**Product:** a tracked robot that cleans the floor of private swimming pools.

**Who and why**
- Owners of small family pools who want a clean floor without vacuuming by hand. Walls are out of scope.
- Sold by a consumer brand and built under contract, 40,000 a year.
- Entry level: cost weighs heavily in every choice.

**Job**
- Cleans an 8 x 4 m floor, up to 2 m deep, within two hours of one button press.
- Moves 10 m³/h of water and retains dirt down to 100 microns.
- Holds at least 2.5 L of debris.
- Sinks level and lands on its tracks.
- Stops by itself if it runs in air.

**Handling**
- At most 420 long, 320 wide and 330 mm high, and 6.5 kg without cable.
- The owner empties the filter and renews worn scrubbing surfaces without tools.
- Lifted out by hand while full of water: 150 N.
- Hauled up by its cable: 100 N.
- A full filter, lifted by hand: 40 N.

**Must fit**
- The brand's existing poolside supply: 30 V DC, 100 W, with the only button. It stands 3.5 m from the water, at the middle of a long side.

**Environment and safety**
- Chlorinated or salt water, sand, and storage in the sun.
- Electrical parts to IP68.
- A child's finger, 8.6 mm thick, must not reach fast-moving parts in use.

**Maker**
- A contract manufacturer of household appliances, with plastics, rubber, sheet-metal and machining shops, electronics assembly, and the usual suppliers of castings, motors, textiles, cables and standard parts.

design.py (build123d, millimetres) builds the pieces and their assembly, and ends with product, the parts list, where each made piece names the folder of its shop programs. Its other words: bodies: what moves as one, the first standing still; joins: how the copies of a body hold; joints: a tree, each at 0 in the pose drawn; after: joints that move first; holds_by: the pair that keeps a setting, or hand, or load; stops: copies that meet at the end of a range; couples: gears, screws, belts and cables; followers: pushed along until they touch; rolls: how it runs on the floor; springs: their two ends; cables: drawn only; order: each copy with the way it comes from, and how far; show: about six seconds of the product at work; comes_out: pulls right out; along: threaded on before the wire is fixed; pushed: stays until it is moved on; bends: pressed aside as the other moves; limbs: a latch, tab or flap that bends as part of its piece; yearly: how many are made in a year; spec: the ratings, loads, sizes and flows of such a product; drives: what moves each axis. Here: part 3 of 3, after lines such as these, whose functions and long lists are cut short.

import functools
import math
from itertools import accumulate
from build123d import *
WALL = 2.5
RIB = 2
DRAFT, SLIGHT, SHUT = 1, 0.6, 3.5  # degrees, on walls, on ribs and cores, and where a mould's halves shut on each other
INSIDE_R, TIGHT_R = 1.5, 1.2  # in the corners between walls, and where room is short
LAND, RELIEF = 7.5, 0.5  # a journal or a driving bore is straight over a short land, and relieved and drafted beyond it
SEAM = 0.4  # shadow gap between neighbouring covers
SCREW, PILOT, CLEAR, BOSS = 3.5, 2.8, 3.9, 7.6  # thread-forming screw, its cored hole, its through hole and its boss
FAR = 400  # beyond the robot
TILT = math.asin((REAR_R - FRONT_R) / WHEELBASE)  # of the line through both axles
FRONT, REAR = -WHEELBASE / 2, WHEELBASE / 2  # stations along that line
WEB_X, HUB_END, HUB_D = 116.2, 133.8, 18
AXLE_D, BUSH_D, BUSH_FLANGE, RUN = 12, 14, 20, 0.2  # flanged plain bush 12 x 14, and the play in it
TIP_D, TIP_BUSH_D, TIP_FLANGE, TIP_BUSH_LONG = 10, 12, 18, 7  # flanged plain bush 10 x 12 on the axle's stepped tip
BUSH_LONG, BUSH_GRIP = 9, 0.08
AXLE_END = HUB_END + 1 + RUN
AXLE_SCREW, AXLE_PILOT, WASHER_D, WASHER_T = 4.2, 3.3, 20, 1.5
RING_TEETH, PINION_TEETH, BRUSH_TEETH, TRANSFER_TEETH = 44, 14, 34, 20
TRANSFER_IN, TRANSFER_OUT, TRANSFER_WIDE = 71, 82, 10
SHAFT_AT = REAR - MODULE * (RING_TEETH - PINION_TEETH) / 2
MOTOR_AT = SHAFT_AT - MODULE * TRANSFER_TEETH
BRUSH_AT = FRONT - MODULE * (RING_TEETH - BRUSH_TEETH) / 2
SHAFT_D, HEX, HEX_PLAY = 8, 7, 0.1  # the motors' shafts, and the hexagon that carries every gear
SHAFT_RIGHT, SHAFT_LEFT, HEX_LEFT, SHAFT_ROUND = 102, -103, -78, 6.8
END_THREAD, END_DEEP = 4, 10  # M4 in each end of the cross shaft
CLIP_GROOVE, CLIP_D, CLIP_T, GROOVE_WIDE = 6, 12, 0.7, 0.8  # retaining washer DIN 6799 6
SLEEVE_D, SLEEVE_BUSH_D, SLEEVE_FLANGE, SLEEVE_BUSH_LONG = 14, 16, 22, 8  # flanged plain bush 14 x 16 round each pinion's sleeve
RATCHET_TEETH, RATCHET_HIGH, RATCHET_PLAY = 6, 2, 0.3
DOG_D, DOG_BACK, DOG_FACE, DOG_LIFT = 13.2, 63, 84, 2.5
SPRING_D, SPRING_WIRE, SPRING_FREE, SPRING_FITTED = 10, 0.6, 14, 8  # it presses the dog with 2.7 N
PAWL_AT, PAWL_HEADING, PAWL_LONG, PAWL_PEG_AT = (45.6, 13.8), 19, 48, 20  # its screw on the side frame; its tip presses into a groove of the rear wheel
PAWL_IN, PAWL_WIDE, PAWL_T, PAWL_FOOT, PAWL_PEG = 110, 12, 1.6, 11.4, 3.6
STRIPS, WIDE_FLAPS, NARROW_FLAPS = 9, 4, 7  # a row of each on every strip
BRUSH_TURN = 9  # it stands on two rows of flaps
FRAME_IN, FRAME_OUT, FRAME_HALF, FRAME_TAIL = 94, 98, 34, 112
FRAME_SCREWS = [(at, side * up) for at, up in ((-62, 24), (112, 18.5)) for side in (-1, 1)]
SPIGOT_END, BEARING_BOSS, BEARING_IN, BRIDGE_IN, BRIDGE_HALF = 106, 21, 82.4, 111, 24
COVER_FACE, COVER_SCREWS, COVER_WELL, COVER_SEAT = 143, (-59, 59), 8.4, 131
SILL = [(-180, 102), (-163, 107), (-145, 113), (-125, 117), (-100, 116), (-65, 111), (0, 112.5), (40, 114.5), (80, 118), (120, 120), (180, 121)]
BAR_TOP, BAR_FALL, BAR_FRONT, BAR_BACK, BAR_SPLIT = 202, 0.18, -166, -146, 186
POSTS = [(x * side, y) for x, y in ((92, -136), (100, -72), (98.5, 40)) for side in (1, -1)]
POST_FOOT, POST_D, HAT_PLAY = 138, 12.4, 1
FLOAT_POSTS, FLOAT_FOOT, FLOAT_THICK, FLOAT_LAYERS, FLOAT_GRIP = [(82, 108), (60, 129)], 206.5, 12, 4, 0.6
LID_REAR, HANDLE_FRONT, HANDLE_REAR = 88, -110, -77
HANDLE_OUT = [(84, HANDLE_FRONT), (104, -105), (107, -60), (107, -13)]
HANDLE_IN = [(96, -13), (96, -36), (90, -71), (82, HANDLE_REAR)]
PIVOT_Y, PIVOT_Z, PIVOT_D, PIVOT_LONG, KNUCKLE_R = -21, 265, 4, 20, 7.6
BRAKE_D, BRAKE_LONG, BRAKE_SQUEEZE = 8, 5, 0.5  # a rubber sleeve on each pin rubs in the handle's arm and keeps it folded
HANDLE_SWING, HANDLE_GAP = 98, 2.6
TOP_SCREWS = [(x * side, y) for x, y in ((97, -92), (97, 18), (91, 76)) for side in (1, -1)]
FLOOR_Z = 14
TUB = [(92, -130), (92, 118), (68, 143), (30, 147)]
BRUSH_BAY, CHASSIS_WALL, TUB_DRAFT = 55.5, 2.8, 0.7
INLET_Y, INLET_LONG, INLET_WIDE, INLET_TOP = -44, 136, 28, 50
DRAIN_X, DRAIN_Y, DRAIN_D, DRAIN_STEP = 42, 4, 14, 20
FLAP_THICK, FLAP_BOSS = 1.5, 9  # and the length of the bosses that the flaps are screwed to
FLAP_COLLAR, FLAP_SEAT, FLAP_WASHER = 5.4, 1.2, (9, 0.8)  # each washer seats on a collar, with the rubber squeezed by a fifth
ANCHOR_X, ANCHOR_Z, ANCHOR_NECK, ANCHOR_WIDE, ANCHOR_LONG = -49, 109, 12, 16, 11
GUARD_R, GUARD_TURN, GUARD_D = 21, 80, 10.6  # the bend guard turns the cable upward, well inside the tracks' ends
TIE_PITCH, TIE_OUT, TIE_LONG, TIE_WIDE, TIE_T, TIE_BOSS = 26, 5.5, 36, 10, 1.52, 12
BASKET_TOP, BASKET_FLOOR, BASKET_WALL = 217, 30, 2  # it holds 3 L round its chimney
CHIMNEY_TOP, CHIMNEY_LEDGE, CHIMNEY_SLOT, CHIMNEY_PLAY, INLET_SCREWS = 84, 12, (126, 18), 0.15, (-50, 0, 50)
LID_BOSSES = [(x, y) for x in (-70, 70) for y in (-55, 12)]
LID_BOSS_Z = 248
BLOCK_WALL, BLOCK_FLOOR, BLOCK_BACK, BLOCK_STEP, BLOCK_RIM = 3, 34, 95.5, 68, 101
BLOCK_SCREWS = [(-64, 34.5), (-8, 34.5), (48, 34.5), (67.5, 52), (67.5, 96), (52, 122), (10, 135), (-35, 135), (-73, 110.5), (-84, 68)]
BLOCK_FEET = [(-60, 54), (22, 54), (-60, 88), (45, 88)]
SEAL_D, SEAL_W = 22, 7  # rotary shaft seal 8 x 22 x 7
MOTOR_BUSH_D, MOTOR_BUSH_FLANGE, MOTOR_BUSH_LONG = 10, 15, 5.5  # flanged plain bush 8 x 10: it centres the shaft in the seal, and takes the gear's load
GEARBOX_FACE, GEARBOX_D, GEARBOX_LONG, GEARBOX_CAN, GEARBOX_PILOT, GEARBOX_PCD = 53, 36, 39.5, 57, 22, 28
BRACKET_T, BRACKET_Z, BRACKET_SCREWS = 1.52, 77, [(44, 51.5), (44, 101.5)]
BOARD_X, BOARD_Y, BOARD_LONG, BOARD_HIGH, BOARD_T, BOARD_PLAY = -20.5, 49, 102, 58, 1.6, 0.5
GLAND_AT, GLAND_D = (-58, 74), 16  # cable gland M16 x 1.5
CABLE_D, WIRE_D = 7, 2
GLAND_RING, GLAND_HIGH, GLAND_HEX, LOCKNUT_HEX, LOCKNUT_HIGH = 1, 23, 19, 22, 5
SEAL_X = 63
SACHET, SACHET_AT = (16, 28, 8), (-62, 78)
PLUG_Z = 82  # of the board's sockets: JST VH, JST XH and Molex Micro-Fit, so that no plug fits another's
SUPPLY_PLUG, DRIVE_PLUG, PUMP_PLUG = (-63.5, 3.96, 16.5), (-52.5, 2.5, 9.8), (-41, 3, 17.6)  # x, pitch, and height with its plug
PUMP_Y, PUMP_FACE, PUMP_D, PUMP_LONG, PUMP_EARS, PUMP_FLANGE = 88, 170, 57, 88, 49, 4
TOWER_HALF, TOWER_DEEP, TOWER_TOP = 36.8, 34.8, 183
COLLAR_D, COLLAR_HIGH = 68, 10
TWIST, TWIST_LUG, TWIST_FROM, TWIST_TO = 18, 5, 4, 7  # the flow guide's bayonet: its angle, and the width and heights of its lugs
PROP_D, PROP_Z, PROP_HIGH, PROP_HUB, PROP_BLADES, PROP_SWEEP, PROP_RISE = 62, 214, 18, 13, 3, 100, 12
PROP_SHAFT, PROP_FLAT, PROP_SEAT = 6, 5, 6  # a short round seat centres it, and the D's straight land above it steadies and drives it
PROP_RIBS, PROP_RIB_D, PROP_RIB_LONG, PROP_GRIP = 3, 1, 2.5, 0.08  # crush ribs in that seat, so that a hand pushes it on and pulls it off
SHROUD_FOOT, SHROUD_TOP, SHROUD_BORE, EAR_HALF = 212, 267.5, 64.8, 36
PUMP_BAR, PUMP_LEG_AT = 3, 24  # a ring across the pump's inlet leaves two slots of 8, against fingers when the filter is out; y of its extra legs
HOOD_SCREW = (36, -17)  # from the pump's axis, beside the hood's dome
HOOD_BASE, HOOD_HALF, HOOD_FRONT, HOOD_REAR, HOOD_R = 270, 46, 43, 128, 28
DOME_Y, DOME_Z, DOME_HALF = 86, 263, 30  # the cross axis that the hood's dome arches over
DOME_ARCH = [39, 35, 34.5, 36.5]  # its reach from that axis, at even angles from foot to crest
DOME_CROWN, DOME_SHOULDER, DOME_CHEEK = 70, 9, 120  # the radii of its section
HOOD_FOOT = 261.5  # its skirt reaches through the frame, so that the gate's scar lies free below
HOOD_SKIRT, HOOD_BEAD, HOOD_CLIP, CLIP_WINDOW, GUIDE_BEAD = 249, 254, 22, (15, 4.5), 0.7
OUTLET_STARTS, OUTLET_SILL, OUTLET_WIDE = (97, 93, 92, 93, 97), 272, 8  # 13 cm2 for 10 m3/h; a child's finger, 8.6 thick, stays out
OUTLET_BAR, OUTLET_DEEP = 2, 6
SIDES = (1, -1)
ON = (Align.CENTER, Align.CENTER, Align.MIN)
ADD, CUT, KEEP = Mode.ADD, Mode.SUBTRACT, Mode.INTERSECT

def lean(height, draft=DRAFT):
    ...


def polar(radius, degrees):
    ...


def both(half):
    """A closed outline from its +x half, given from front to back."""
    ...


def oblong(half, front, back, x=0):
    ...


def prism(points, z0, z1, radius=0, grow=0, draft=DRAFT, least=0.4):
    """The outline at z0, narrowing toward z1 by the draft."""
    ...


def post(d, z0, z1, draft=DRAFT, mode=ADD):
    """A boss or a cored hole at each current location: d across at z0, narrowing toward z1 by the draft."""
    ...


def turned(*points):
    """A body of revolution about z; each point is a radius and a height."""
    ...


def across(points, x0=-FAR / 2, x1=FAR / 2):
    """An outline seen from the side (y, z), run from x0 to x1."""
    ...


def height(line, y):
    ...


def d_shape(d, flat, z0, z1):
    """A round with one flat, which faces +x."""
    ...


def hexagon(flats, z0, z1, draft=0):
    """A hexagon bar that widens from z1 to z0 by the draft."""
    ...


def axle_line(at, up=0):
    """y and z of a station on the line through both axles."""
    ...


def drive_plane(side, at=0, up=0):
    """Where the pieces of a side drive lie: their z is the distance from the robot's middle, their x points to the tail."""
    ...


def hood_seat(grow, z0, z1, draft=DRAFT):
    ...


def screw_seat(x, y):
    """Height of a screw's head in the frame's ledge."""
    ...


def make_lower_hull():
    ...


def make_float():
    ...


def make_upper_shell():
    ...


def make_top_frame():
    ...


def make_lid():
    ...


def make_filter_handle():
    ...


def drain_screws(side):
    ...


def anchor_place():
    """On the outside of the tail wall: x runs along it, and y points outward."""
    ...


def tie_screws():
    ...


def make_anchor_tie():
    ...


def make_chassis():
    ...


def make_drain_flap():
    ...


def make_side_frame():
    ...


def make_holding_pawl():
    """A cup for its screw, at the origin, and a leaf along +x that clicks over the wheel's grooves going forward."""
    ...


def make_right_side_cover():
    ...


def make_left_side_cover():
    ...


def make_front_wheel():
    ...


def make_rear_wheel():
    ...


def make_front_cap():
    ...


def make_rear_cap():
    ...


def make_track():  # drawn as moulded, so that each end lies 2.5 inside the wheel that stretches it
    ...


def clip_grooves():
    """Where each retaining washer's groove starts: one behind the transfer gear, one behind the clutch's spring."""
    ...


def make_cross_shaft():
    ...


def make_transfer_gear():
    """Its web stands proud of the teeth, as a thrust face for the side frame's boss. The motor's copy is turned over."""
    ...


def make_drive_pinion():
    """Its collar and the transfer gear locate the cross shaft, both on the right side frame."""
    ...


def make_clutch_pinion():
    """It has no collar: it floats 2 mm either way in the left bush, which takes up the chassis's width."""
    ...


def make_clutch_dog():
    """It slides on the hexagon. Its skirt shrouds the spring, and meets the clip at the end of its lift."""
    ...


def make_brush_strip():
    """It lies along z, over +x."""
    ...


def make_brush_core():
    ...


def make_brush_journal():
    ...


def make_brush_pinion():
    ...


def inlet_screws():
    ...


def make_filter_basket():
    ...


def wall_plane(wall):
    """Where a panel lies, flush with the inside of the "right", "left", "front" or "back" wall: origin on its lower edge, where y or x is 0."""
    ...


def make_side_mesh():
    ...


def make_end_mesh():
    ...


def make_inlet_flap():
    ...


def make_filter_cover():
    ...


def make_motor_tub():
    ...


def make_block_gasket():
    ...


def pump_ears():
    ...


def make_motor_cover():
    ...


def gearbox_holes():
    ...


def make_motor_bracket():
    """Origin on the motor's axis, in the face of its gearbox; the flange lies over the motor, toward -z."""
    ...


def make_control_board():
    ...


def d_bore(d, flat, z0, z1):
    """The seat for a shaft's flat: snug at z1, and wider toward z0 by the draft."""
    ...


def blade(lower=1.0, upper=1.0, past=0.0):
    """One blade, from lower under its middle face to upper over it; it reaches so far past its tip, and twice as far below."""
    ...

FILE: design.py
def make_propeller():
    with BuildPart() as propeller:
        post(PROP_HUB, 0, PROP_HIGH)
        fillet(propeller.edges().group_by(Axis.Z)[-1], 1.5)
        with PolarLocations(0, PROP_BLADES):  # under each blade the hub is drafted the other way
            add(blade(2 * PROP_HIGH, 0) & turned((0, 0), (PROP_HUB / 2 + 0.1, 0), (PROP_HUB / 2 + 0.4, PROP_HIGH), (0, PROP_HIGH)))
            add(blade())
        post(SHAFT_D + RUN, PROP_SEAT, 0, -SLIGHT, CUT)
        with PolarLocations((SHAFT_D - PROP_GRIP + PROP_RIB_D) / 2, PROP_RIBS):
            post(PROP_RIB_D, PROP_SEAT, PROP_SEAT - PROP_RIB_LONG, 0)
        land = PROP_HIGH - WALL - LAND
        add(d_bore(PROP_SHAFT + 0.1, PROP_FLAT + 0.1, PROP_SEAT, land), mode=CUT)
        add(d_shape(PROP_SHAFT + 0.1, PROP_FLAT + 0.1, land, land + LAND), mode=CUT)
    return propeller.part


def shroud(z, inner=False):
    return (SHROUD_BORE if inner else COLLAR_D) / 2 - lean(z - SHROUD_FOOT, 0.55), z


def guide_bore(z):
    return COLLAR_D / 2 + RUN - lean(z - TOWER_TOP, SLIGHT), z


def under_ears():
    """All that lies under the flow guide's ears, which thin toward both sides."""
    rise = lambda x: (x, SHROUD_TOP - WALL + lean(x))
    with BuildPart() as region:
        with BuildSketch(Plane.XZ):
            Polygon((FAR / 4, 0), rise(FAR / 4), rise(0), rise(-FAR / 4), (-FAR / 4, 0), align=None)
        extrude(amount=FAR / 4, both=True)
    return region.part


def make_flow_guide():
    outer, foot_top, leg_top = COLLAR_D / 2 + WALL, TOWER_TOP + COLLAR_HIGH, SHROUD_FOOT + 16
    bead = lambda z: (shroud(z)[0] + GUIDE_BEAD, z)
    end, way_in = TWIST_LUG / 2 + RUN, polar(COLLAR_D / 2 + 1, -TWIST)[1]
    slot = [(end, TWIST_FROM), (end, TWIST_TO + SEAM), (way_in - 4, TWIST_TO + SEAM), (way_in - 5, 0), (way_in + 4.5, 0), (way_in + 4, TWIST_FROM - 0.6), (-end, TWIST_FROM)]
    with BuildPart() as legs:
        with PolarLocations(0, 4):
            add(prism(oblong(6, -4, 4, outer), foot_top, leg_top))
        for side in SIDES:  # four more legs, with flanks along x, the way that the mould's slides draw
            add(prism(oblong(COLLAR_D, side * PUMP_LEG_AT - 2, side * PUMP_LEG_AT + 2), foot_top, leg_top))
        middle, half = (foot_top + SHROUD_FOOT) / 2, PUMP_BAR / 2
        add(turned((COLLAR_D / 2 - 1, middle - half), (outer + 1, middle - half + 0.05), (outer + 1, middle + half - 0.05), (COLLAR_D / 2 - 1, middle + half)))
        add(turned(guide_bore(foot_top), (outer, foot_top), (outer - 1, leg_top), (SHROUD_BORE / 2 + 0.5, leg_top), guide_bore(SHROUD_FOOT)), mode=KEEP)
    with BuildPart() as ears:  # shut the corners of the hood's dome, so that no water runs back
        add(prism(oblong(DOME_HALF, DOME_Y - PUMP_Y - EAR_HALF, DOME_Y - PUMP_Y + EAR_HALF), SHROUD_TOP - WALL, SHROUD_TOP, 4))
        add(under_ears(), mode=CUT)
        x, y = HOOD_SCREW
        add(prism(oblong(10, y - BOSS / 2, y + BOSS / 2, x + BOSS / 2 - 10), SHROUD_TOP, SHROUD_TOP - FLAP_BOSS, 3))  # takes the hood's screw
        post(SHROUD_BORE, SHROUD_TOP - FLAP_BOSS, SHROUD_TOP, 0, CUT)
        with Locations((x, y), (x - 5, y)):  # the second hole only keeps the boss's root thin
            post(PILOT, SHROUD_TOP, SHROUD_TOP - FLAP_BOSS, SLIGHT, CUT)
    with BuildPart() as guide:
        with BuildSketch(Plane.XZ):
            Polygon(guide_bore(TOWER_TOP), (outer, TOWER_TOP), (outer, foot_top), guide_bore(foot_top), align=None)
            Polygon(shroud(SHROUD_FOOT, True), shroud(SHROUD_FOOT), shroud(HOOD_BEAD), bead(HOOD_BEAD + 0.4), bead(HOOD_BEAD + 1), shroud(HOOD_BEAD + 3.5),
                    shroud(SHROUD_TOP), shroud(SHROUD_TOP, True), align=None)
        revolve(axis=Axis.Z)
        add([legs.part, ears.part])
        with PolarLocations(0, 2):
            add(across([(y, TOWER_TOP + z) for y, z in slot], 0, COLLAR_D), mode=CUT)
        add(prism(oblong(COLLAR_D, -3, 3), SHROUD_TOP - 5, SHROUD_TOP, draft=-3), mode=CUT)  # a screwdriver laid in here undoes it
    return guide.part


def dome_section(reach, inset):
    """Across the hood's dome, from its axis out to reach: a crown that rolls over two round shoulders into full cheeks."""
    circles = [((0, reach - DOME_CROWN), DOME_CROWN), *(((side * (DOME_HALF - DOME_CHEEK), 0), DOME_CHEEK) for side in SIDES)]
    with BuildSketch() as section:
        with Locations((0, 1)):
            Rectangle(FAR, FAR, align=ON[1:])
        for centre, radius in circles:
            with Locations(centre):
                Circle(radius - inset, mode=KEEP)
        fillet(section.vertices().group_by(Axis.Y)[-1], DOME_SHOULDER - inset)
    return section.face()


@functools.cache
def hood_dome(inset=0.0):
    """Its sections stand in a fan about a cross axis."""
    arch = [*DOME_ARCH, *DOME_ARCH[-2::-1]]
    with BuildPart() as dome:
        loft([Location((0, DOME_Y, DOME_Z), (k * 180 / (len(arch) - 1), 0, 0)) * dome_section(reach, inset) for k, reach in enumerate(arch)])
    return dome.part


def clip_window(x0, x1):
    return across(oblong(CLIP_WINDOW[0] / 2, HOOD_BEAD, HOOD_BEAD + CLIP_WINDOW[1], PUMP_Y), x0, x1)


def make_hood():
    under, inside, crest, pitch = HOOD_BASE - WALL, shroud(HOOD_BEAD)[0] + 0.15, DOME_Z + DOME_ARCH[-1] + 0.5, OUTLET_WIDE + OUTLET_BAR
    with BuildPart() as vanes:  # under the bars of the outlet
        with GridLocations(pitch, 0, len(OUTLET_STARTS) - 1, 1):
            add(prism(oblong(OUTLET_BAR / 2 - 0.1, DOME_Y, HOOD_REAR), crest, under + 0.5, draft=SLIGHT))
        add(hood_dome(RIB / 2) - hood_dome(OUTLET_DEEP), mode=KEEP)
    with BuildPart() as room:
        add(hood_seat(-RIB, HOOD_FOOT, under))
        fillet(room.faces().sort_by(Axis.Z)[-1].edges(), INSIDE_R)
        add(hood_dome(RIB))
    with BuildPart() as hood:
        add(hood_seat(0, HOOD_FOOT, HOOD_BASE))
        fillet(hood.faces().sort_by(Axis.Z)[-1].edges(), 1.5)
        add(hood_dome())
        fillet(hood.edges(Select.NEW), INSIDE_R)
        add(room.part, mode=CUT)
        with Locations((0, PUMP_Y)):  # two clips for the flow guide's bead, and two keys that lock it
            with PolarLocations(0, 2):
                add(prism(oblong(0.95, -HOOD_CLIP / 2, HOOD_CLIP / 2, inside + 0.8), under, HOOD_SKIRT, draft=SLIGHT))
                add(prism(oblong(1.2, -2.5, 2.5, inside - 0.6), under, under - 3, draft=3))
        with Locations((0, DOME_Y)):  # two tabs that centre it on the guide's ears
            with PolarLocations(0, 2):
                add(prism(oblong(HOOD_CLIP / 4, EAR_HALF + 0.3, EAR_HALF + 1.9), under, HOOD_FOOT))
        add(clip_window(-HOOD_HALF, HOOD_HALF), mode=CUT)
        for k, start in enumerate(OUTLET_STARTS, -(len(OUTLET_STARTS) // 2)):  # the outlet, behind the crest
            add(prism(oblong(OUTLET_WIDE / 2, start, HOOD_REAR, k * pitch), crest, OUTLET_SILL, 1.5, draft=SLIGHT), mode=CUT)
        add(vanes.part)
        with Locations((HOOD_SCREW[0], PUMP_Y + HOOD_SCREW[1])):
            post(CLEAR, HOOD_BASE, under, 0, CUT)
    return hood.part


# ======== Bought parts

def pan_screw(d, length, head, high, point):
    """A pan head screw with a cross recess; point is the length and the end diameter of its tip."""
    with BuildPart() as screw:
        add(turned((0, -length), (point[1] / 2, -length), (d / 2, point[0] - length), (d / 2, 0), (head / 2, 0), (head / 2, high), (0, high)))
        fillet(screw.edges().group_by(Axis.Z)[-1], high / 2)
        with Locations((0, 0, high)):
            for turn in (0, 90):
                Box(d, d / 5, high, rotation=(0, 0, turn), mode=CUT)
    return screw.part


def make_short_screw():
    return pan_screw(SCREW, 9.5, 6.6, 2.9, (2.8, 0.7))


def make_housing_screw():
    return pan_screw(SCREW, 13, 6.6, 2.9, (2.8, 0.7))


def make_long_screw():
    return pan_screw(SCREW, 16, 6.6, 2.9, (2.8, 0.7))


def make_axle_screw():
    return pan_screw(AXLE_SCREW, 16, 8, 3.5, (3.4, 0.8))


def make_shaft_screw():
    return pan_screw(END_THREAD, 8, 8, 3.1, (0.5, 3.1))


def make_gearbox_screw():
    return pan_screw(3, 6, 5.6, 2.4, (0.4, 2.3))


def make_washer():
    return flat_ring(4.4, WASHER_D, WASHER_T)


def flat_ring(bore, d, thick):
    return turned((bore / 2, 0), (d / 2, 0), (d / 2, thick), (bore / 2, thick))


def make_small_washer():
    return flat_ring(4.3, *FLAP_WASHER)


def make_clutch_spring():
    return flat_ring(SPRING_D - 2 * SPRING_WIRE, SPRING_D, SPRING_FITTED)


def make_clip():
    with BuildPart() as clip:
        add(flat_ring(CLIP_GROOVE, CLIP_D, CLIP_T))
        add(prism([(0, -2.6), (CLIP_D / 2, -3), (CLIP_D / 2, 3), (0, 2.6)], 0, CLIP_T, draft=0), mode=CUT)
    return clip.part


def make_handle_brake():
    return flat_ring(PIVOT_D - BRAKE_SQUEEZE, BRAKE_D, BRAKE_LONG)


def make_handle_pin():
    with BuildPart() as pin:
        post(PIVOT_D, 0, PIVOT_LONG, 0)
        chamfer(pin.edges().filter_by(GeomType.CIRCLE), 0.4)
    return pin.part


def flanged_bush(bore, d, flange, long):
    bore, body, flange, end = bore / 2, d / 2, flange / 2, 1 - long
    return turned((bore, end), (body - 0.5, end), (body, end + 0.8), (body, 0), (flange, 0), (flange, 1), (bore + 0.3, 1), (bore, 0.7))


def make_inner_bush():
    return flanged_bush(AXLE_D, BUSH_D, BUSH_FLANGE, BUSH_LONG)


def make_outer_bush():
    return flanged_bush(TIP_D, TIP_BUSH_D, TIP_FLANGE, TIP_BUSH_LONG)


def make_pinion_bush():
    return flanged_bush(SLEEVE_D, SLEEVE_BUSH_D, SLEEVE_FLANGE, SLEEVE_BUSH_LONG)


def make_motor_bush():
    return flanged_bush(SHAFT_D + 0.06, MOTOR_BUSH_D, MOTOR_BUSH_FLANGE, MOTOR_BUSH_LONG)


def make_shaft_seal():
    section = [(0.93, 0), (1, 0.1), (1, 0.9), (0.93, 1), (0.76, 1), (0.72, 0.95), (0.72, 0.28), (0.3, 0.28), (0.25, 0.42), (0.3, 0.56),
               (0.41, 0.66), (0.36, 0.88), (0.3, 0.95), (0.23, 0.95), (0, 0.72), (0.18, 0.3), (0, 0.1), (0.04, 0), (0.22, 0.04), (0.26, 0)]
    return turned(*((SHAFT_D / 2 + out * (SEAL_D - SHAFT_D) / 2, up * SEAL_W) for out, up in section))


def motor_terminals():
    """The tips of the gear motor's two tags, in its own frame."""
    return [(side * GEARBOX_D / 3, 0, -GEARBOX_LONG - GEARBOX_CAN - 6) for side in SIDES]


def make_gear_motor():
    end = -GEARBOX_LONG - GEARBOX_CAN
    with BuildPart() as motor:
        post(GEARBOX_D, 0, -GEARBOX_LONG, 0)
        post(GEARBOX_D - 0.2, -GEARBOX_LONG, end, 0)
        chamfer(motor.edges().group_by(Axis.Z)[0], 1)
        post(GEARBOX_PILOT, 0, 2.5, 0)
        post(11.5, end, end - 2, 0)
        with Locations(*motor_terminals()):
            Box(0.5, 3.2, 6, align=ON)
        with Locations(*gearbox_holes()):
            post(3, 0, -7, 0, CUT)
        post(SHAFT_D + 0.2, 2.5, -7, 0, CUT)
    return motor.part


def make_gear_motor_shaft():
    end = TRANSFER_OUT - GEARBOX_FACE
    with BuildPart() as shaft:
        post(SHAFT_D, -7, end, 0)
        chamfer(shaft.edges().group_by(Axis.Z)[-1], 0.5)
        add(hexagon(2 * HEX, TRANSFER_IN - GEARBOX_FACE, end) - hexagon(HEX, 0, end), mode=CUT)
        post(END_THREAD, end, end - 8, 0, CUT)
    return shaft.part


def pump_terminals():
    """The tips of the pump motor's two tags, in its own frame."""
    return [(side * 8, PUMP_D / 3, -PUMP_LONG - 6) for side in SIDES]


def make_pump_motor():
    with BuildPart() as motor:
        post(PUMP_D, 0, -PUMP_LONG, 0)
        chamfer(motor.edges().group_by(Axis.Z)[0], 1.5)
        with BuildSketch():
            RectangleRounded(PUMP_EARS + 10, PUMP_EARS + 10, 5)
            with GridLocations(PUMP_EARS, PUMP_EARS, 2, 2):
                Circle(CLEAR / 2, mode=CUT)
        extrude(amount=-PUMP_FLANGE)
        post(GEARBOX_PILOT, 0, 3, 0)
        with Locations(*pump_terminals()):
            Box(0.5, 4.8, 6, align=ON)
        post(SHAFT_D + 0.2, 3, -7, 0, CUT)
    return motor.part


def make_pump_shaft():
    shoulder = PROP_Z + PROP_SEAT - PUMP_FACE
    with BuildPart() as shaft:
        post(SHAFT_D, -7, shoulder, 0)
        chamfer(shaft.edges().group_by(Axis.Z)[-1], 0.5)
        add(d_shape(PROP_SHAFT, PROP_FLAT, shoulder, shoulder + 8))
    return shaft.part


def make_cable_gland():
    with BuildPart() as gland:
        post(GLAND_HEX - 1, GLAND_RING, GLAND_HIGH, 0)
        fillet(gland.edges().group_by(Axis.Z)[-1], 4)
        add([hexagon(GLAND_HEX, GLAND_RING, 5.5), hexagon(GLAND_HEX, 6.5, 15)])
        post(GLAND_D, GLAND_RING, GLAND_RING - 8, 0)
        post(CABLE_D, GLAND_RING - 8, GLAND_HIGH, 0, CUT)
    return gland.part


def make_gland_ring():
    return flat_ring(GLAND_D + 0.2, GLAND_HEX, GLAND_RING)


def make_gland_locknut():
    with BuildPart() as nut:
        add(hexagon(LOCKNUT_HEX, -LOCKNUT_HIGH, 0))
        post(GLAND_D, -LOCKNUT_HIGH, 0, 0, CUT)
    return nut.part


def guard_point(turn):
    """A point of the cable in its bend guard, in the anchor's frame, and its heading."""
    out, up = polar(GUARD_R, turn - 90)
    return Vector(0, ANCHOR_LONG + out, GUARD_R + up), Vector(0, *polar(1, turn))

def make_cable_anchor():
    """Moulded on the cable: a flange inside the wall, a tapered neck that fills the notch, a block under the tie, and the bend guard."""
    half, inside, rim = ANCHOR_NECK / 2, -CHASSIS_WALL - 0.6, height(SILL, TUB[2][1]) - ANCHOR_Z - 0.3
    bend = Edge.make_three_point_arc(*(guard_point(share * GUARD_TURN)[0] for share in (0, 0.5, 1)))
    with BuildPart() as anchor:
        add(across(oblong(WALL / 2, -half, rim, inside - WALL / 2), -ANCHOR_WIDE / 2, ANCHOR_WIDE / 2))
        with BuildSketch(Plane.XZ.offset(-inside)):
            Polygon(*both([(half, -half), (half + lean(rim + half, SHUT), rim)]), align=None)
        extrude(amount=inside - 0.3)
        add(across([(0.3, -half), (ANCHOR_LONG, -half), (ANCHOR_LONG, half), (0.3, half)], -ANCHOR_WIDE / 2, ANCHOR_WIDE / 2))
        with BuildSketch(Plane.XZ.offset(-ANCHOR_LONG)):
            Circle(GUARD_D / 2)
            Circle(CABLE_D / 2, mode=CUT)
        sweep(path=bend)
        with BuildSketch(Plane.XZ.offset(-ANCHOR_LONG)):
            Circle(CABLE_D / 2)
        extrude(amount=2 * ANCHOR_LONG, mode=CUT)
    return anchor.part


def make_desiccant():
    with BuildPart() as sachet:
        Box(*SACHET, align=ON)
        fillet(sachet.edges(), 2)
    return sachet.part


# ======== Where the pieces lie

def on_drive(side, at=0, out=0, up=0, turn=0):
    return drive_plane(side, at, up).location * Location((0, 0, out), (0, 0, turn))


def from_below(x, y, z):
    return Location((x, y, z), (180, 0, 0))


WHEELS = [(side, at) for at in (FRONT, REAR) for side in SIDES]
MOTOR_PLACE = Plane((GEARBOX_FACE, *axle_line(MOTOR_AT)), x_dir=(0, 1, 0), z_dir=(1, 0, 0)).location
PUMP_PLACE = Pos(0, PUMP_Y, PUMP_FACE)
BOARD_PLACE = Plane((BOARD_X, BOARD_Y, BLOCK_FLOOR + BOARD_HIGH / 2), x_dir=(-1, 0, 0), z_dir=(0, 1, 0)).location
GLAND_Z = BLOCK_RIM + BLOCK_WALL
PAWL_PLACE = on_drive(-1, PAWL_AT[0], 0, PAWL_AT[1], PAWL_HEADING)
TIE_PLACE = anchor_place() * Pos(0, 0, ANCHOR_NECK / 2)
STRIP_TURNS = [BRUSH_TURN + k * 360 / STRIPS for k in range(STRIPS)]
HALF_TOOTH = 180 / TRANSFER_TEETH
BRAKE_X = (HANDLE_IN[0][0] + HANDLE_OUT[-1][0] - BRAKE_LONG) / 2

if __name__ == "__main__":
    side_frame, track, drain_flap, transfer_gear = make_side_frame(), make_track(), make_drain_flap(), make_transfer_gear()
    front_wheel, rear_wheel, front_cap, rear_cap = make_front_wheel(), make_rear_wheel(), make_front_cap(), make_rear_cap()
    side_mesh, end_mesh, foam, washer, seal = make_side_mesh(), make_end_mesh(), make_float(), make_washer(), make_shaft_seal()
    short_screw, housing_screw, long_screw = make_short_screw(), make_housing_screw(), make_long_screw()
    axle_screw, shaft_screw, gearbox_screw = make_axle_screw(), make_shaft_screw(), make_gearbox_screw()
    inner_bush, outer_bush, pinion_bush = make_inner_bush(), make_outer_bush(), make_pinion_bush()
    handle_pin, handle_brake = make_handle_pin(), make_handle_brake()
    small_washer, clip, brush_strip = make_small_washer(), make_clip(), make_brush_strip()
    assembly = Compound(children=[
        Location() * make_chassis(),  # Chassis-1
        Location() * make_lower_hull(),  # Lower hull-1
        Location() * make_upper_shell(),  # Upper shell-1
        *[Location((0, 0, FLOAT_FOOT + (k + flip) * FLOAT_THICK), (0, 180 * flip, 0)) * foam for k in reversed(range(FLOAT_LAYERS)) for flip in (0, 1)],  # Float
        Location() * make_top_frame(),  # Top frame-1
        Location() * make_hood(),  # Outlet hood-1
        Pos(HOOD_SCREW[0], PUMP_Y + HOOD_SCREW[1], HOOD_BASE) * short_screw,  # Hood screw-1
        anchor_place() * make_cable_anchor(),  # Cable anchor-1
        TIE_PLACE * Pos(0, TIE_OUT) * make_anchor_tie(),  # Anchor tie-1
        *[TIE_PLACE * Pos(x, y, TIE_T) * housing_screw for x, y in tie_screws()],  # Tie screw
        *[Pos(x, y, POST_FOOT + RIB) * long_screw for x, y in POSTS],  # Body screw
        *[Pos(x, y, screw_seat(x, y)) * housing_screw for x, y in TOP_SCREWS],  # Top screw
        *[Pos(side * DRAIN_X, DRAIN_Y, FLOOR_Z - FLAP_THICK) * drain_flap for side in SIDES],  # Drain flap
        *[from_below(x, y, FLOOR_Z - FLAP_SEAT) * small_washer for side in SIDES for x, y in drain_screws(side)],  # Drain washer
        *[from_below(x, y, FLOOR_Z - FLAP_SEAT - FLAP_WASHER[1]) * short_screw for side in SIDES for x, y in drain_screws(side)],  # Drain screw
        *[on_drive(side) * side_frame for side in SIDES],  # Side frame
        *[on_drive(side, at, SPIGOT_END + WALL, up) * housing_screw for side in SIDES for at, up in FRAME_SCREWS],  # Frame screw
        *[on_drive(side, SHAFT_AT, FRAME_OUT) * pinion_bush for side in SIDES],  # Pinion bush
        on_drive(1) * make_right_side_cover(),  # Right side cover-1
        on_drive(-1) * make_left_side_cover(),  # Left side cover-1
        *[on_drive(side, at, COVER_SEAT) * housing_screw for side in SIDES for at in COVER_SCREWS],  # Cover screw
        *[on_drive(side, FRONT) * front_wheel for side in SIDES],  # Front wheel
        *[on_drive(side, REAR) * rear_wheel for side in SIDES],  # Rear wheel
        *[on_drive(side, FRONT) * front_cap for side in SIDES],  # Front cap
        *[on_drive(side, REAR) * rear_cap for side in SIDES],  # Rear cap
        *[on_drive(side, at, WEB_X) * Rot(180, 0, 0) * inner_bush for side, at in WHEELS],  # Inner bush
        *[on_drive(side, at, HUB_END) * outer_bush for side, at in WHEELS],  # Outer bush
        PAWL_PLACE * make_holding_pawl(),  # Holding pawl-1
        PAWL_PLACE * Pos(0, 0, PAWL_IN + PAWL_T) * short_screw,  # Pawl screw-1
        *[on_drive(side, at, AXLE_END) * washer for side, at in WHEELS],  # Axle washer
        *[on_drive(side, at, AXLE_END + WASHER_T) * axle_screw for side, at in WHEELS],  # Axle screw
        *[on_drive(side) * track for side in SIDES],  # Track
        on_drive(1, SHAFT_AT) * make_cross_shaft(),  # Cross shaft-1
        on_drive(1, MOTOR_AT, TRANSFER_IN + TRANSFER_OUT, turn=HALF_TOOTH) * Rot(180, 0, 0) * transfer_gear,  # Transfer gear-1
        on_drive(1, SHAFT_AT) * transfer_gear,  # Transfer gear-2
        on_drive(1, SHAFT_AT) * make_drive_pinion(),  # Drive pinion-1
        on_drive(-1, SHAFT_AT) * make_clutch_pinion(),  # Clutch pinion-1
        on_drive(-1, SHAFT_AT) * make_clutch_dog(),  # Clutch dog-1
        on_drive(-1, SHAFT_AT, DOG_BACK - SPRING_FITTED) * make_clutch_spring(),  # Clutch spring-1
        *[on_drive(1, SHAFT_AT, z) * clip for z in clip_grooves()],  # Shaft clip
        on_drive(-1, SHAFT_AT, -SHAFT_LEFT) * small_washer,  # Clutch washer-1
        on_drive(1, MOTOR_AT, TRANSFER_OUT) * washer,  # Gear washer-1
        on_drive(1, MOTOR_AT, TRANSFER_OUT + WASHER_T) * shaft_screw,  # Shaft screw-1
        on_drive(1, SHAFT_AT, RIB + SHAFT_RIGHT) * shaft_screw,  # Shaft screw-2
        on_drive(-1, SHAFT_AT, FLAP_WASHER[1] - SHAFT_LEFT) * shaft_screw,  # Shaft screw-3
        *[on_drive(1, BRUSH_AT, turn=turn) * brush_strip for turn in STRIP_TURNS],  # Brush strip
        on_drive(1, BRUSH_AT, turn=BRUSH_TURN) * make_brush_core(),  # Brush core-1
        on_drive(1, BRUSH_AT, turn=BRUSH_TURN) * make_brush_pinion(),  # Brush pinion-1
        on_drive(-1, BRUSH_AT, turn=-BRUSH_TURN) * make_brush_journal(),  # Brush journal-1
        Location() * make_motor_tub(),  # Motor tub-1
        Location() * make_block_gasket(),  # Block gasket-1
        Location() * make_motor_cover(),  # Motor cover-1
        *[Pos(x, y, GLAND_Z) * long_screw for x, y in BLOCK_SCREWS],  # Block screw
        *[from_below(x, y, FLOOR_Z) * housing_screw for x, y in BLOCK_FEET],  # Foot screw
        MOTOR_PLACE * make_gear_motor(),  # Gear motor-1
        on_drive(1, MOTOR_AT, GEARBOX_FACE, turn=HALF_TOOTH) * make_gear_motor_shaft(),  # Gear motor shaft-1
        MOTOR_PLACE * make_motor_bracket(),  # Motor bracket-1
        *[MOTOR_PLACE * Pos(x, y, BRACKET_T) * gearbox_screw for x, y in gearbox_holes()[::2]],  # Gearbox screw
        *[Pos(x, y, BRACKET_Z + BRACKET_T) * short_screw for x, y in BRACKET_SCREWS],  # Bracket screw
        on_drive(1, MOTOR_AT, SEAL_X - 1) * make_motor_bush(),  # Motor bush-1
        on_drive(1, MOTOR_AT, SEAL_X) * seal,  # Shaft seal-1
        Pos(0, PUMP_Y, TOWER_TOP) * seal,  # Shaft seal-2
        BOARD_PLACE * make_control_board(),  # Control board-1
        Pos(*SACHET_AT, BLOCK_FLOOR) * make_desiccant(),  # Desiccant-1
        Pos(*GLAND_AT, GLAND_Z) * make_cable_gland(),  # Cable gland-1
        Pos(*GLAND_AT, GLAND_Z) * make_gland_ring(),  # Gland ring-1
        Pos(*GLAND_AT, BLOCK_RIM) * make_gland_locknut(),  # Gland locknut-1
        PUMP_PLACE * make_pump_motor(),  # Pump motor-1
        PUMP_PLACE * make_pump_shaft(),  # Pump shaft-1
        *[from_below(x, y, PUMP_FACE - PUMP_FLANGE) * housing_screw for x, y in pump_ears()],  # Pump screw
        Pos(0, PUMP_Y, PROP_Z) * make_propeller(),  # Propeller-1
        Pos(0, PUMP_Y, 0) * make_flow_guide(),  # Flow guide-1
        Location() * make_lid(),  # Lid-1
        Location() * make_filter_handle(),  # Filter handle-1
        *[Location((side * (HANDLE_OUT[-1][0] - PIVOT_LONG), PIVOT_Y, PIVOT_Z), (0, side * 90, 0)) * handle_pin for side in SIDES],  # Handle pin
        *[Location((side * BRAKE_X, PIVOT_Y, PIVOT_Z), (0, side * 90, 0)) * handle_brake for side in SIDES],  # Handle brake
        Location() * make_filter_cover(),  # Filter cover-1
        *[from_below(x, y, LID_BOSS_Z - RIB) * short_screw for x, y in LID_BOSSES],  # Lid screw
        Location() * make_filter_basket(),  # Filter basket-1
        *[wall_plane(wall).location * side_mesh for wall in ("right", "left")],  # Side mesh
        *[wall_plane(wall).location * end_mesh for wall in ("front", "back")],  # End mesh
        Pos(0, 0, CHIMNEY_TOP) * make_inlet_flap(),  # Inlet flap-1
        *[Pos(x, y, CHIMNEY_TOP + FLAP_SEAT) * small_washer for x, y in inlet_screws()],  # Inlet washer
        *[Pos(x, y, CHIMNEY_TOP + FLAP_SEAT + FLAP_WASHER[1]) * short_screw for x, y in inlet_screws()],  # Inlet screw
    ])


# ======== The product

def copies(name, *numbers):
    return [f"{name}-{k}" for k in numbers]


def all_of(name, count):
    return copies(name, *range(1, count + 1))


def made(folder, material, finish, **more):
    return {"folder": folder, "material": material, "finish": finish, **more}


def stainless(size, finish="stainless steel"):
    return {"bought": size, "material": "stainless steel 316", "finish": finish}


def thread(male, d, pitch, start, end):
    return {"male": male, "d": d, "pitch": pitch, "from": list(start), "to": list(end)}


def axle(name, at):
    return {"name": name, "type": "hinge", "on": "chassis", "moves": name, "at": [0, *axle_line(at)], "axis": [1, 0, 0]}


def put(names, way=None, travel=40, **more):
    return {"put": [names] if isinstance(names, str) else names, **({"from": way, "travel": travel} if way else {}), **more}


def lead(d, finish, *points):
    return {"d": d, "finish": finish, "through": [["chassis", list(at), list(way)] for at, way in points]}


def plug(socket, side):
    """A wire's way from its contact in a socket of the board to the back of its plug."""
    x, pitch, high = socket
    return [((x + side * pitch / 2, BOARD_Y + BOARD_T + out, PLUG_Z), AFT) for out in (high / 4, high)]


def in_anchor(at, way):
    """A point of the cable and its heading, from the anchor's frame."""
    place = anchor_place()
    return (place * Pos(at)).position, (place * Pos(way)).position - place.position


def radial(turn):
    """The way out from the brush's axis."""
    return [0, *polar(1, turn + math.degrees(TILT))]


def bush_entry(size, grams):
    return {"bought": f"flanged plain bush {size}, plastic, for use under water", "material": "filled PET with solid lubricant", "finish": "dark grey plastic", "grams": grams}


def side_steps(side):
    """One side drive, from its frame to its cover."""
    k, out, name = (1, [1, 0, 0], "right") if side > 0 else (2, [-1, 0, 0], "left")
    frame = [{"group": f"{name} frame", "steps": [put(f"Side frame-{k}"), put(f"Pinion bush-{k}", out)]},
             put(f"@{name} frame", out), put(copies("Frame screw", *range(4 * k - 3, 4 * k + 1)), out)]
    wheels = []
    for end, n in (("Front", k), ("Rear", k + 2)):
        group = f"{name} {end.lower()} wheel"
        wheels += [{"group": group, "steps": [put(f"{end} wheel-{k}"), put(f"Inner bush-{n}", [-side, 0, 0]), put(f"Outer bush-{n}", out)]}, put(f"@{group}", out, 50)]
    if side < 0:
        wheels += [put("Holding pawl-1", out), put("Pawl screw-1", out)]
    wheels += [put(copies("Axle washer", k, k + 2), out), put(copies("Axle screw", k, k + 2), out),
               put(f"Track-{k}", out, 50), put([f"Front cap-{k}", f"Rear cap-{k}"], out),
               put(f"{name.capitalize()} side cover-1", out, 50), put(copies("Cover screw", 2 * k - 1, 2 * k), out)]
    return frame, wheels


BLUE, BLACK, DARK, WHITE = "#12306e plastic", "#141416 plastic", "#3a3a3e plastic", "#e8e6de plastic"
GEAR_MOTOR = "planetary gear motor 36 mm, 24 V, 110 rpm, 1.5 N m, 1 A, ordered with a stainless shaft 8 x 29: hard-chromed seal land, 7 mm hexagon, tapped M4"
PUMP_MOTOR = "DC pump motor 57 mm, 24 V, 50 W, 2800 rpm, 0.17 N m, 2.6 A, with two ball bearings and a stainless shaft with hard-chromed seal land"
FLOATING_CABLE = "floating cable 14 m, 2 x 1 mm2, 7 mm across, with its moulded anchor and bend guard, and a sealed in-line swivel, 2 poles, 5 A, 20 N mm to turn"
GLAND = "nylon IP68 gland for 7 mm cable, thread M16 x 1.5, with sealing ring and locknut"
UP, DOWN, RIGHT, LEFT, AFT, AHEAD = [0, 0, 1], [0, 0, -1], [1, 0, 0], [-1, 0, 0], [0, 1, 0], [0, -1, 0]
INLET_HINGE, DRAIN_HINGE = (y + FLAP_WASHER[0] / 2 + 0.5 for _, y in (inlet_screws()[0], drain_screws(1)[0]))
REDUCTION = PINION_TEETH / RING_TEETH
WIRES = ((1, "red rubber"), (-1, "black rubber"))

product = {
    "name": "Tracked pool cleaning robot",
    "yearly": 40000,
    "pieces": {
        "Chassis": made("chassis", "ABS", BLACK),
        "Lower hull": made("lower_hull", "ASA", BLUE),
        "Upper shell": made("upper_shell", "ASA", BLUE),
        "Top frame": made("top_frame", "ASA", BLUE),
        "Lid": made("lid", "ASA", BLUE),
        "Filter handle": made("filter_handle", "ASA", BLUE),
        "Outlet hood": made("hood", "ASA", BLUE),
        "Drain flap": made("drain_flap", "rubber EPDM", "black rubber"),
        "Side frame": made("side_frame", "PP-GF30", BLACK),
        "Right side cover": made("right_side_cover", "ASA", "#6d7480 plastic"),
        "Left side cover": made("left_side_cover", "ASA", "#6d7480 plastic"),
        "Front wheel": made("front_wheel", "acetal (POM)", BLACK),
        "Rear wheel": made("rear_wheel", "acetal (POM)", BLACK),
        "Front cap": made("front_cap", "PP", DARK),
        "Rear cap": made("rear_cap", "PP", DARK),
        "Track": made("track", "rubber EPDM", "black rubber"),  # 80 Shore A
        "Cross shaft": made("cross_shaft", "stainless steel 316", "stainless steel",
                            threads=[thread(False, END_THREAD, 0.7, (0, 0, end), (0, 0, end + way * END_DEEP)) for end, way in ((SHAFT_RIGHT, -1), (SHAFT_LEFT, 1))]),
        "Transfer gear": made("transfer_gear", "acetal (POM)", WHITE),
        "Drive pinion": made("drive_pinion", "acetal (POM)", WHITE),
        "Clutch pinion": made("clutch_pinion", "acetal (POM)", WHITE),
        "Clutch dog": made("clutch_dog", "acetal (POM)", WHITE),
        "Holding pawl": made("holding_pawl", "acetal (POM)", WHITE, flexible=True),
        "Brush strip": made("brush_strip", "rubber EPDM", "#7b8490 rubber"),
        "Brush core": made("brush_core", "PVC", BLACK),
        "Brush pinion": made("brush_pinion", "acetal (POM)", BLACK),
        "Brush journal": made("brush_journal", "acetal (POM)", BLACK),
        "Filter basket": made("filter_basket", "PP", "light grey plastic"),
        "Side mesh": made("side_mesh", "fabric", "white fabric"),  # a 100 micron polypropylene weave, drawn as a plain sheet
        "End mesh": made("end_mesh", "fabric", "white fabric"),
        "Inlet flap": made("inlet_flap", "rubber EPDM", "black rubber"),
        "Filter cover": made("filter_cover", "PP", "light grey plastic"),
        "Float": made("float", "foam", "white foam"),
        "Motor tub": made("motor_tub", "ABS", DARK),
        "Block gasket": made("block_gasket", "rubber EPDM", "black rubber"),
        "Motor cover": made("motor_cover", "PP-GF30", DARK),
        "Motor bracket": made("motor_bracket", "stainless steel 316", "stainless steel"),
        "Anchor tie": made("anchor_tie", "stainless steel 316", "stainless steel"),
        "Control board": made("control_board", "FR4", "green"),
        "Propeller": made("propeller", "PP-GF30", BLACK),
        "Flow guide": made("flow_guide", "PP", BLACK),
        "Gear motor": {"bought": GEAR_MOTOR, "material": "steel and zinc", "finish": "zinc steel", "grams": 397,
                       "threads": [thread(False, 3, 0.5, (x, y, 0), (x, y, -7)) for x, y in gearbox_holes()]},
        "Gear motor shaft": {"bought": GEAR_MOTOR, "material": "stainless steel 316", "finish": "stainless steel", "grams": 12,
                             "threads": [thread(False, END_THREAD, 0.7, (0, 0, TRANSFER_OUT - GEARBOX_FACE), (0, 0, TRANSFER_OUT - GEARBOX_FACE - 8))]},
        "Pump motor": {"bought": PUMP_MOTOR, "material": "steel and zinc", "finish": "zinc steel", "grams": 900},
        "Pump shaft": {"bought": PUMP_MOTOR, "material": "stainless steel 316", "finish": "stainless steel", "grams": 23},
        "Shaft seal": {"bought": "rotary shaft seal 8 x 22 x 7, nbr, twin lip with grease between, stainless spring", "material": "rubber", "finish": "black rubber", "grams": 5.1},
        "Inner bush": bush_entry("12 x 14 x 9, flange 20", 0.8),
        "Outer bush": bush_entry("10 x 12 x 7, flange 18", 0.6),
        "Pinion bush": bush_entry("14 x 16 x 8, flange 22", 0.8),
        "Motor bush": bush_entry("8 x 10 x 5.5, flange 15", 0.4),
        "Cable gland": {"bought": GLAND, "material": "pa6", "finish": "light grey", "grams": 6, "threads": [thread(True, GLAND_D, 1.5, (0, 0, GLAND_RING), (0, 0, GLAND_RING - 8))]},
        "Gland ring": {"bought": GLAND, "material": "rubber", "finish": "black rubber", "grams": 0.2},
        "Gland locknut": {"bought": GLAND, "material": "pa6", "finish": "light grey", "grams": 1.3, "threads": [thread(False, GLAND_D, 1.5, (0, 0, 0), (0, 0, -LOCKNUT_HIGH))]},
        # The robot always turns the same way; the swivel lets that twist out, 1.2 m up the cable and beyond the length that is drawn
        "Cable anchor": {"bought": FLOATING_CABLE, "material": "TPE", "finish": "grey rubber", "grams": 5},
        "Desiccant": {"bought": "silica gel sachet 3 g", "material": "paper", "finish": "white paper", "grams": 3},
        "Handle pin": {**stainless("grooved pin ISO 8745 4 x 20, stainless"), "grams": 1.9},  # the grooves on the half that sits in the lid aren't drawn
        "Handle brake": {"bought": "rubber tube 3.5 x 8, EPDM, cut 5 long", "material": "rubber EPDM", "finish": "black rubber", "grams": 0.2},
        "Clutch spring": {**stainless(f"compression spring {SPRING_WIRE} x {SPRING_D} x {SPRING_FREE} free, 3 active coils, 0.45 N/mm, stainless"), "grams": 0.3},
        "Shaft clip": stainless("DIN6799 6"),
        **{name: stainless("ISO7089 M4") for name in ("Drain washer", "Inlet washer", "Clutch washer")},
        "Axle washer": {**stainless("penny washer 4.4 x 20 x 1.5, stainless", "blackened steel"), "grams": 3.5},
        "Gear washer": {**stainless("penny washer 4.4 x 20 x 1.5, stainless"), "grams": 3.5},
        "Axle screw": stainless("TAPPING 4.2x16", "blackened steel"),
        "Cover screw": stainless("TAPPING 3.5x13", "blackened steel"),
        **{name: stainless("TAPPING 3.5x13") for name in ("Top screw", "Frame screw", "Foot screw", "Pump screw", "Tie screw")},
        **{name: stainless("TAPPING 3.5x16") for name in ("Body screw", "Block screw")},
        **{name: stainless("TAPPING 3.5x9.5") for name in ("Bracket screw", "Lid screw", "Drain screw", "Inlet screw", "Pawl screw", "Hood screw")},
        "Shaft screw": stainless("ISO7045 M4x8 with locking patch"),
        "Gearbox screw": stainless("ISO7045 M3x6 with locking patch"),
    },
    "bodies": {
        "chassis": ["Chassis-1"],
        "drive motor": ["Gear motor shaft-1", "Transfer gear-1", "Gear washer-1", "Shaft screw-1"],
        "cross shaft": ["Cross shaft-1", "Transfer gear-2", "Drive pinion-1", "Clutch spring-1", "Clutch washer-1", *all_of("Shaft clip", 2), *copies("Shaft screw", 2, 3)],
        "clutch dog": ["Clutch dog-1"],
        "clutch pinion": ["Clutch pinion-1"],
        "right front wheel": ["Front wheel-1", "Front cap-1", "Inner bush-1", "Outer bush-1"],
        "left front wheel": ["Front wheel-2", "Front cap-2", "Inner bush-2", "Outer bush-2"],
        "right rear wheel": ["Rear wheel-1", "Rear cap-1", "Inner bush-3", "Outer bush-3"],
        "left rear wheel": ["Rear wheel-2", "Rear cap-2", "Inner bush-4", "Outer bush-4"],
        "brush": ["Brush core-1", *all_of("Brush strip", STRIPS), "Brush pinion-1", "Brush journal-1"],
        "propeller": ["Pump shaft-1", "Propeller-1"],
        "filter": ["Lid-1", "Filter cover-1", "Filter basket-1", "Inlet flap-1", *all_of("Handle pin", 2), *all_of("Handle brake", 2), *all_of("Lid screw", 4),
                   *all_of("Side mesh", 2), *all_of("End mesh", 2), *all_of("Inlet washer", 3), *all_of("Inlet screw", 3)],
        "handle": ["Filter handle-1"],
    },
    "joins": [
        *([f"Pinion bush-{k}", f"Side frame-{k}", "press"] for k in (1, 2)),
        *([f"{bush} bush-{k + 2 * n}", f"{end} wheel-{k}", "press"] for bush in ("Inner", "Outer") for n, end in enumerate(("Front", "Rear")) for k in (1, 2)),
        *([f"{end} cap-{k}", f"{end} wheel-{k}", "snap"] for end in ("Front", "Rear") for k in (1, 2)),
        *([f"Handle pin-{k}", "Lid-1", "press"] for k in (1, 2)),
        *([f"Handle brake-{k}", f"Handle pin-{k}", "press"] for k in (1, 2)),
        *([layer, "Upper shell-1", "press"] for layer in all_of("Float", 2 * FLOAT_LAYERS)),
        *([f"{wall} mesh-{k}", "Filter basket-1", "overmould"] for wall in ("Side", "End") for k in (1, 2)),
        ["Filter basket-1", "Filter cover-1", "snap"],
        *([strip, "Brush core-1", "snap"] for strip in all_of("Brush strip", STRIPS)),
        ["Motor bush-1", "Motor tub-1", "press"],
        ["Shaft seal-1", "Motor tub-1", "press"],  # both seals are drawn as fitted, without the oversize of their rubber rims and lips
        ["Shaft seal-2", "Motor cover-1", "press"],
        ["Desiccant-1", "Motor tub-1", "glue"],
        ["Propeller-1", "Pump shaft-1", "press"],
        ["Outlet hood-1", "Flow guide-1", "snap"],
    ],
    "joints": [
        axle("drive motor", MOTOR_AT),
        axle("cross shaft", SHAFT_AT),
        {"name": "clutch dog", "type": "slide", "on": "cross shaft", "moves": "clutch dog", "at": [-DOG_BACK, *axle_line(SHAFT_AT)], "axis": RIGHT, "range": [0, DOG_LIFT]},
        axle("clutch pinion", SHAFT_AT),
        *(axle(f"{side} {end} wheel", at) for side in ("right", "left") for end, at in (("rear", REAR), ("front", FRONT))),
        axle("brush", BRUSH_AT),
        {"name": "propeller", "type": "hinge", "on": "chassis", "moves": "propeller", "at": [0, PUMP_Y, PROP_Z], "axis": DOWN},  # clockwise from above it pumps upward
        {"name": "filter", "type": "slide", "on": "chassis", "moves": "filter", "at": [0, INLET_Y, BASKET_TOP], "axis": UP, "range": [0, 250],
         "comes_out": True, "after": {"handle": HANDLE_SWING}, "holds_by": "hand"},
        {"name": "handle", "type": "hinge", "on": "filter", "moves": "handle", "at": [0, PIVOT_Y, PIVOT_Z], "axis": LEFT, "range": [0, HANDLE_SWING],
         "holds_by": ["Handle brake-1", "Filter handle-1"]},
    ],
    "stops": [{"joint": "handle", "at": HANDLE_SWING, "between": ["Filter handle-1", "Lid-1"]}],
    "couples": [
        {"follows": "cross shaft", "drive": "drive motor", "ratio": -1, "between": ["Transfer gear-2", "Transfer gear-1"]},
        {"follows": "right rear wheel", "drive": "cross shaft", "ratio": REDUCTION, "between": ["Rear wheel-1", "Drive pinion-1"]},
        {"follows": "left rear wheel", "drive": "clutch pinion", "ratio": REDUCTION, "between": ["Rear wheel-2", "Clutch pinion-1"]},
        *({"follows": f"{side} front wheel", "drive": f"{side} rear wheel", "between": [f"Front wheel-{k}", f"Rear wheel-{k}"], "belt": f"Track-{k}"}
          for k, side in ((1, "right"), (2, "left"))),
        {"follows": "brush", "drive": "right front wheel", "ratio": RING_TEETH / BRUSH_TEETH, "between": ["Brush pinion-1", "Front wheel-1"]},
    ],
    # Forward is the drive motor's negative way: the square faces of the dog's teeth push the pinion. In reverse their ramps lift the dog
    # against its spring, which takes 1 N at the left track, and the pawl stands against a groove of that track's rear wheel
    "followers": [{"joint": "clutch pinion", "between": ["Clutch pinion-1", "Clutch dog-1"], "pushed": True}],
    "springs": [{"copy": "Clutch spring-1", "from": ["cross shaft", [SPRING_FITTED - DOG_BACK, *axle_line(SHAFT_AT)]], "to": ["clutch dog", [-DOG_BACK, *axle_line(SHAFT_AT)]]}],
    "bends": [["Holding pawl-1", "Rear wheel-2"]],
    "rolls": {"along": AHEAD, "wheels": [["left rear wheel", "Rear wheel-2"]], "driven_by": "left rear wheel"},
    "limbs": [
        {"name": "inlet flap", "of": "Inlet flap-1", "box": [[-INLET_LONG, INLET_HINGE, -1], [INLET_LONG, 0, FLAP_THICK + 1]],
         "at": [0, INLET_HINGE, CHIMNEY_TOP + FLAP_THICK], "axis": RIGHT, "range": [0, 60]},
        *({"name": f"{side} drain flap", "of": f"Drain flap-{k}", "box": [[-DRAIN_X, DRAIN_HINGE - DRAIN_Y, -1], [DRAIN_X, 2 * DRAIN_D, FLAP_THICK + 1]],
           "at": [0, DRAIN_HINGE, FLOOR_Z - FLAP_THICK], "axis": LEFT, "range": [0, 30]} for k, side in ((1, "right"), (2, "left"))),
    ],
    "drives": [
        {"joint": "drive motor", "by": ["Gear motor-1", "Gear motor shaft-1"], "rated": 1.5, "peak": 1.75, "speed": 660},
        {"joint": "propeller", "by": ["Pump motor-1", "Pump shaft-1"], "rated": 0.17, "peak": 0.34, "speed": 16800},
    ],
    # Supply: 30 V DC, 3 A from the poolside control box, which holds the start/stop button and cuts it; floating cable through swivel, anchor and gland, J1, fuse F1
    # Logic: 5 V, 20 mA from the regulator U1, which bears all that the surge diode D1 lets pass, for the controller U2
    # Gear motor: 24 V by PWM, 1 A, limited to 1.16 A by the H-bridge U3, which spares the gears; J3; its shunt R2 tells a wall
    # Pump motor: 24 V by PWM, 2.6 A, switched by Q1 with the diode D2; J2; its shunt R3, read by the amplifier U4 at 1 V an ampere, tells air
    # The supply and pump leads have loops, so that they are plugged in with the cover laid beside the tub; the plugs' housings aren't drawn
    "cables": [
        lead(CABLE_D, "grey rubber", *(in_anchor(at + way * out, -way) for out, (at, way) in ((20, guard_point(GUARD_TURN)), (0, guard_point(GUARD_TURN)), (0, guard_point(0)))),
             in_anchor((0, -CHASSIS_WALL - 4, 0), AHEAD), ((-51, 116.5, 131), UP), ((-54.5, 95.5, 152.5), (-0.16, -1, 0)),
             ((*GLAND_AT, GLAND_Z + GLAND_HIGH + 4), DOWN), ((*GLAND_AT, GLAND_Z - 9), DOWN)),
        *(lead(WIRE_D, finish, *plug(SUPPLY_PLUG, side), ((-67 + 2 * side, 91, 64), DOWN), ((-68 + 2 * side, 74, 45), AHEAD), ((-65 + 2 * side, 57, 58), UP),
               ((GLAND_AT[0] + side * 1.2, GLAND_AT[1], PLUG_Z), UP), ((GLAND_AT[0] + side * 1.2, GLAND_AT[1], GLAND_Z - 9), UP)) for side, finish in WIRES),
        *(lead(WIRE_D, finish, *plug(DRIVE_PLUG, -side), ((-56, 78 + 8 * side, 70), DOWN), ((MOTOR_PLACE * Pos(tag)).position + (1, 0, 0), (0.4, side / 2, -1)))
          for (side, finish), tag in zip(WIRES, motor_terminals())),
        *(lead(WIRE_D, finish, *plug(PUMP_PLUG, side), ((-40 + 1.5 * side, 98, 76), (0.2, 1, -0.2)), ((-16, 120, 73 + 1.5 * side), RIGHT), ((16, 120, 73 + 1.5 * side), RIGHT),
               ((28, 110 + 3 * side, 74 + 2 * side), AHEAD) if side > 0 else ((28, 109, 71), AHEAD), ((PUMP_PLACE * Pos(tag)).position + (0, 0, 1), (-1, 0, 0.3)))
          for (side, finish), tag in zip(WIRES, pump_terminals())),
    ],
    "order": [
        put("Chassis-1"),
        put(all_of("Drain flap", 2), DOWN, 10),
        put(all_of("Drain washer", 4), DOWN),
        put(all_of("Drain screw", 4), DOWN),
        {"group": "brush", "steps": [
            put("Brush core-1"), put("Brush pinion-1", RIGHT), put("Brush journal-1", LEFT),
            *(put(strip, radial(turn)) for strip, turn in zip(all_of("Brush strip", STRIPS), STRIP_TURNS))]},
        put("@brush", AHEAD, 120),
        *side_steps(1)[0],
        *side_steps(-1)[0],
        put("Transfer gear-2", UP, 120),
        put("Cross shaft-1", LEFT, 240),
        put(all_of("Shaft clip", 2), AHEAD, 15),
        put("Drive pinion-1", RIGHT),
        put("Shaft screw-2", RIGHT),
        put("Clutch spring-1", LEFT, 80),
        put("Clutch dog-1", LEFT, 60),
        put("Clutch pinion-1", LEFT),
        put("Clutch washer-1", LEFT),
        put("Shaft screw-3", LEFT),
        *side_steps(1)[1],
        *side_steps(-1)[1],
        {"group": "drive motor", "steps": [put(["Gear motor-1", "Gear motor shaft-1"]), put("Motor bracket-1", RIGHT, 60), put(all_of("Gearbox screw", 2), RIGHT)]},
        {"group": "pump", "steps": [
            put("Motor cover-1"), put("Shaft seal-2", UP), put(["Pump motor-1", "Pump shaft-1"], DOWN, 150), put(all_of("Pump screw", 4), DOWN, 110),
            put("Gland ring-1", UP), put("Cable gland-1", UP), put("Gland locknut-1", DOWN)]},
        {"group": "motor block", "steps": [
            put("Motor tub-1"), put("@drive motor", path=[[-24, 0, 0], [0, 0, 80]]), put("Motor bush-1", RIGHT), put(all_of("Bracket screw", 2), UP), put("Shaft seal-1", RIGHT),
            put("Control board-1", UP, 80), put("Desiccant-1", UP, 80), put("Block gasket-1", UP), put("@pump", UP), put(all_of("Block screw", 10), UP),
            put("Transfer gear-1", RIGHT), put("Gear washer-1", RIGHT), put("Shaft screw-1", RIGHT), put("Propeller-1", UP),
            put("Flow guide-1", UP, 60, turn={"at": [0, PUMP_Y, TOWER_TOP], "axis": UP, "angle": TWIST})]},
        put("@motor block", path=[[0, -4, 0], [0, 0, 140]]),
        put(all_of("Foot screw", 4), DOWN),
        put("Cable anchor-1", UP),
        put("Anchor tie-1", UP),
        put(all_of("Tie screw", 2), UP),
        put("Lower hull-1", UP, 180),
        {"group": "shell", "steps": [put("Upper shell-1"), *(put(copies("Float", 2 * k + 1, 2 * k + 2), DOWN, 60) for k in range(FLOAT_LAYERS))]},
        put("@shell", UP, 160),
        put(all_of("Body screw", 6), UP, 140),
        put("Top frame-1", UP, 60),
        put(all_of("Top screw", 6), UP),
        put("Outlet hood-1", UP),
        put("Hood screw-1", UP),
        {"group": "basket", "steps": [
            put([*all_of("Side mesh", 2), *all_of("End mesh", 2)]), put("Filter basket-1", DOWN, 140),  # it is moulded round them
            put("Inlet flap-1", UP, 140), put(all_of("Inlet washer", 3), UP, 140), put(all_of("Inlet screw", 3), UP, 140)]},
        {"group": "filter", "steps": [
            put("Lid-1"), put("Filter handle-1", UP), put(all_of("Handle brake", 2), DOWN), put("Handle pin-1", RIGHT), put("Handle pin-2", LEFT),
            put("Filter cover-1", DOWN, 60), put(all_of("Lid screw", 4), DOWN, 60), put("@basket", DOWN)]},
        put("@filter", UP, 260),  # it goes in with the handle raised, which is then folded to latch it
    ],
    "show": [
        {"move": {"inlet flap": 45, "propeller": 720}, "seconds": 0.4, "steady": True},
        {"move": {"drive motor": -1080, "propeller": 3420}, "seconds": 1.6, "steady": True},
        {"move": {"clutch dog": RATCHET_HIGH, "propeller": 3600}, "seconds": 0.1, "steady": True},
        {"move": {"drive motor": 240, "propeller": 6960}, "seconds": 2, "steady": True},
        {"move": {"clutch dog": 0, "propeller": 7140}, "seconds": 0.1, "steady": True},
        {"move": {"drive motor": -300, "propeller": 8460}, "seconds": 0.8, "steady": True},
        {"move": {"inlet flap": 0, "handle": HANDLE_SWING}, "seconds": 0.8},
        {"move": {"filter": 220}, "seconds": 1.4},
    ],
    "spec": {
        "size": [290, 370, 300], "grams": 5500, "volts": 30, "watts": 100, "ip": 68,  # only the motor block is tight, and the body floods
        "loads": [{"on": "Upper shell-1", "newtons": 150, "way": UP, "at": [0, BAR_BACK - 4, BAR_TOP - 4]},  # lifted out full of water
                  {"on": "Anchor tie-1", "newtons": 100, "way": UP},  # hauled up by its cable
                  {"on": "Filter handle-1", "newtons": 40, "way": UP, "at": [0, HANDLE_FRONT + 8, PIVOT_Z - 12]}],  # a full filter
        "flows": [{"of": "water", "bar": 0.07, "in": [0, INLET_Y, FLOOR_Z + 2], "out": [0, PUMP_Y, HOOD_BASE + 10], "open": {"inlet flap": 60}, "bore": 8}],
    },
}
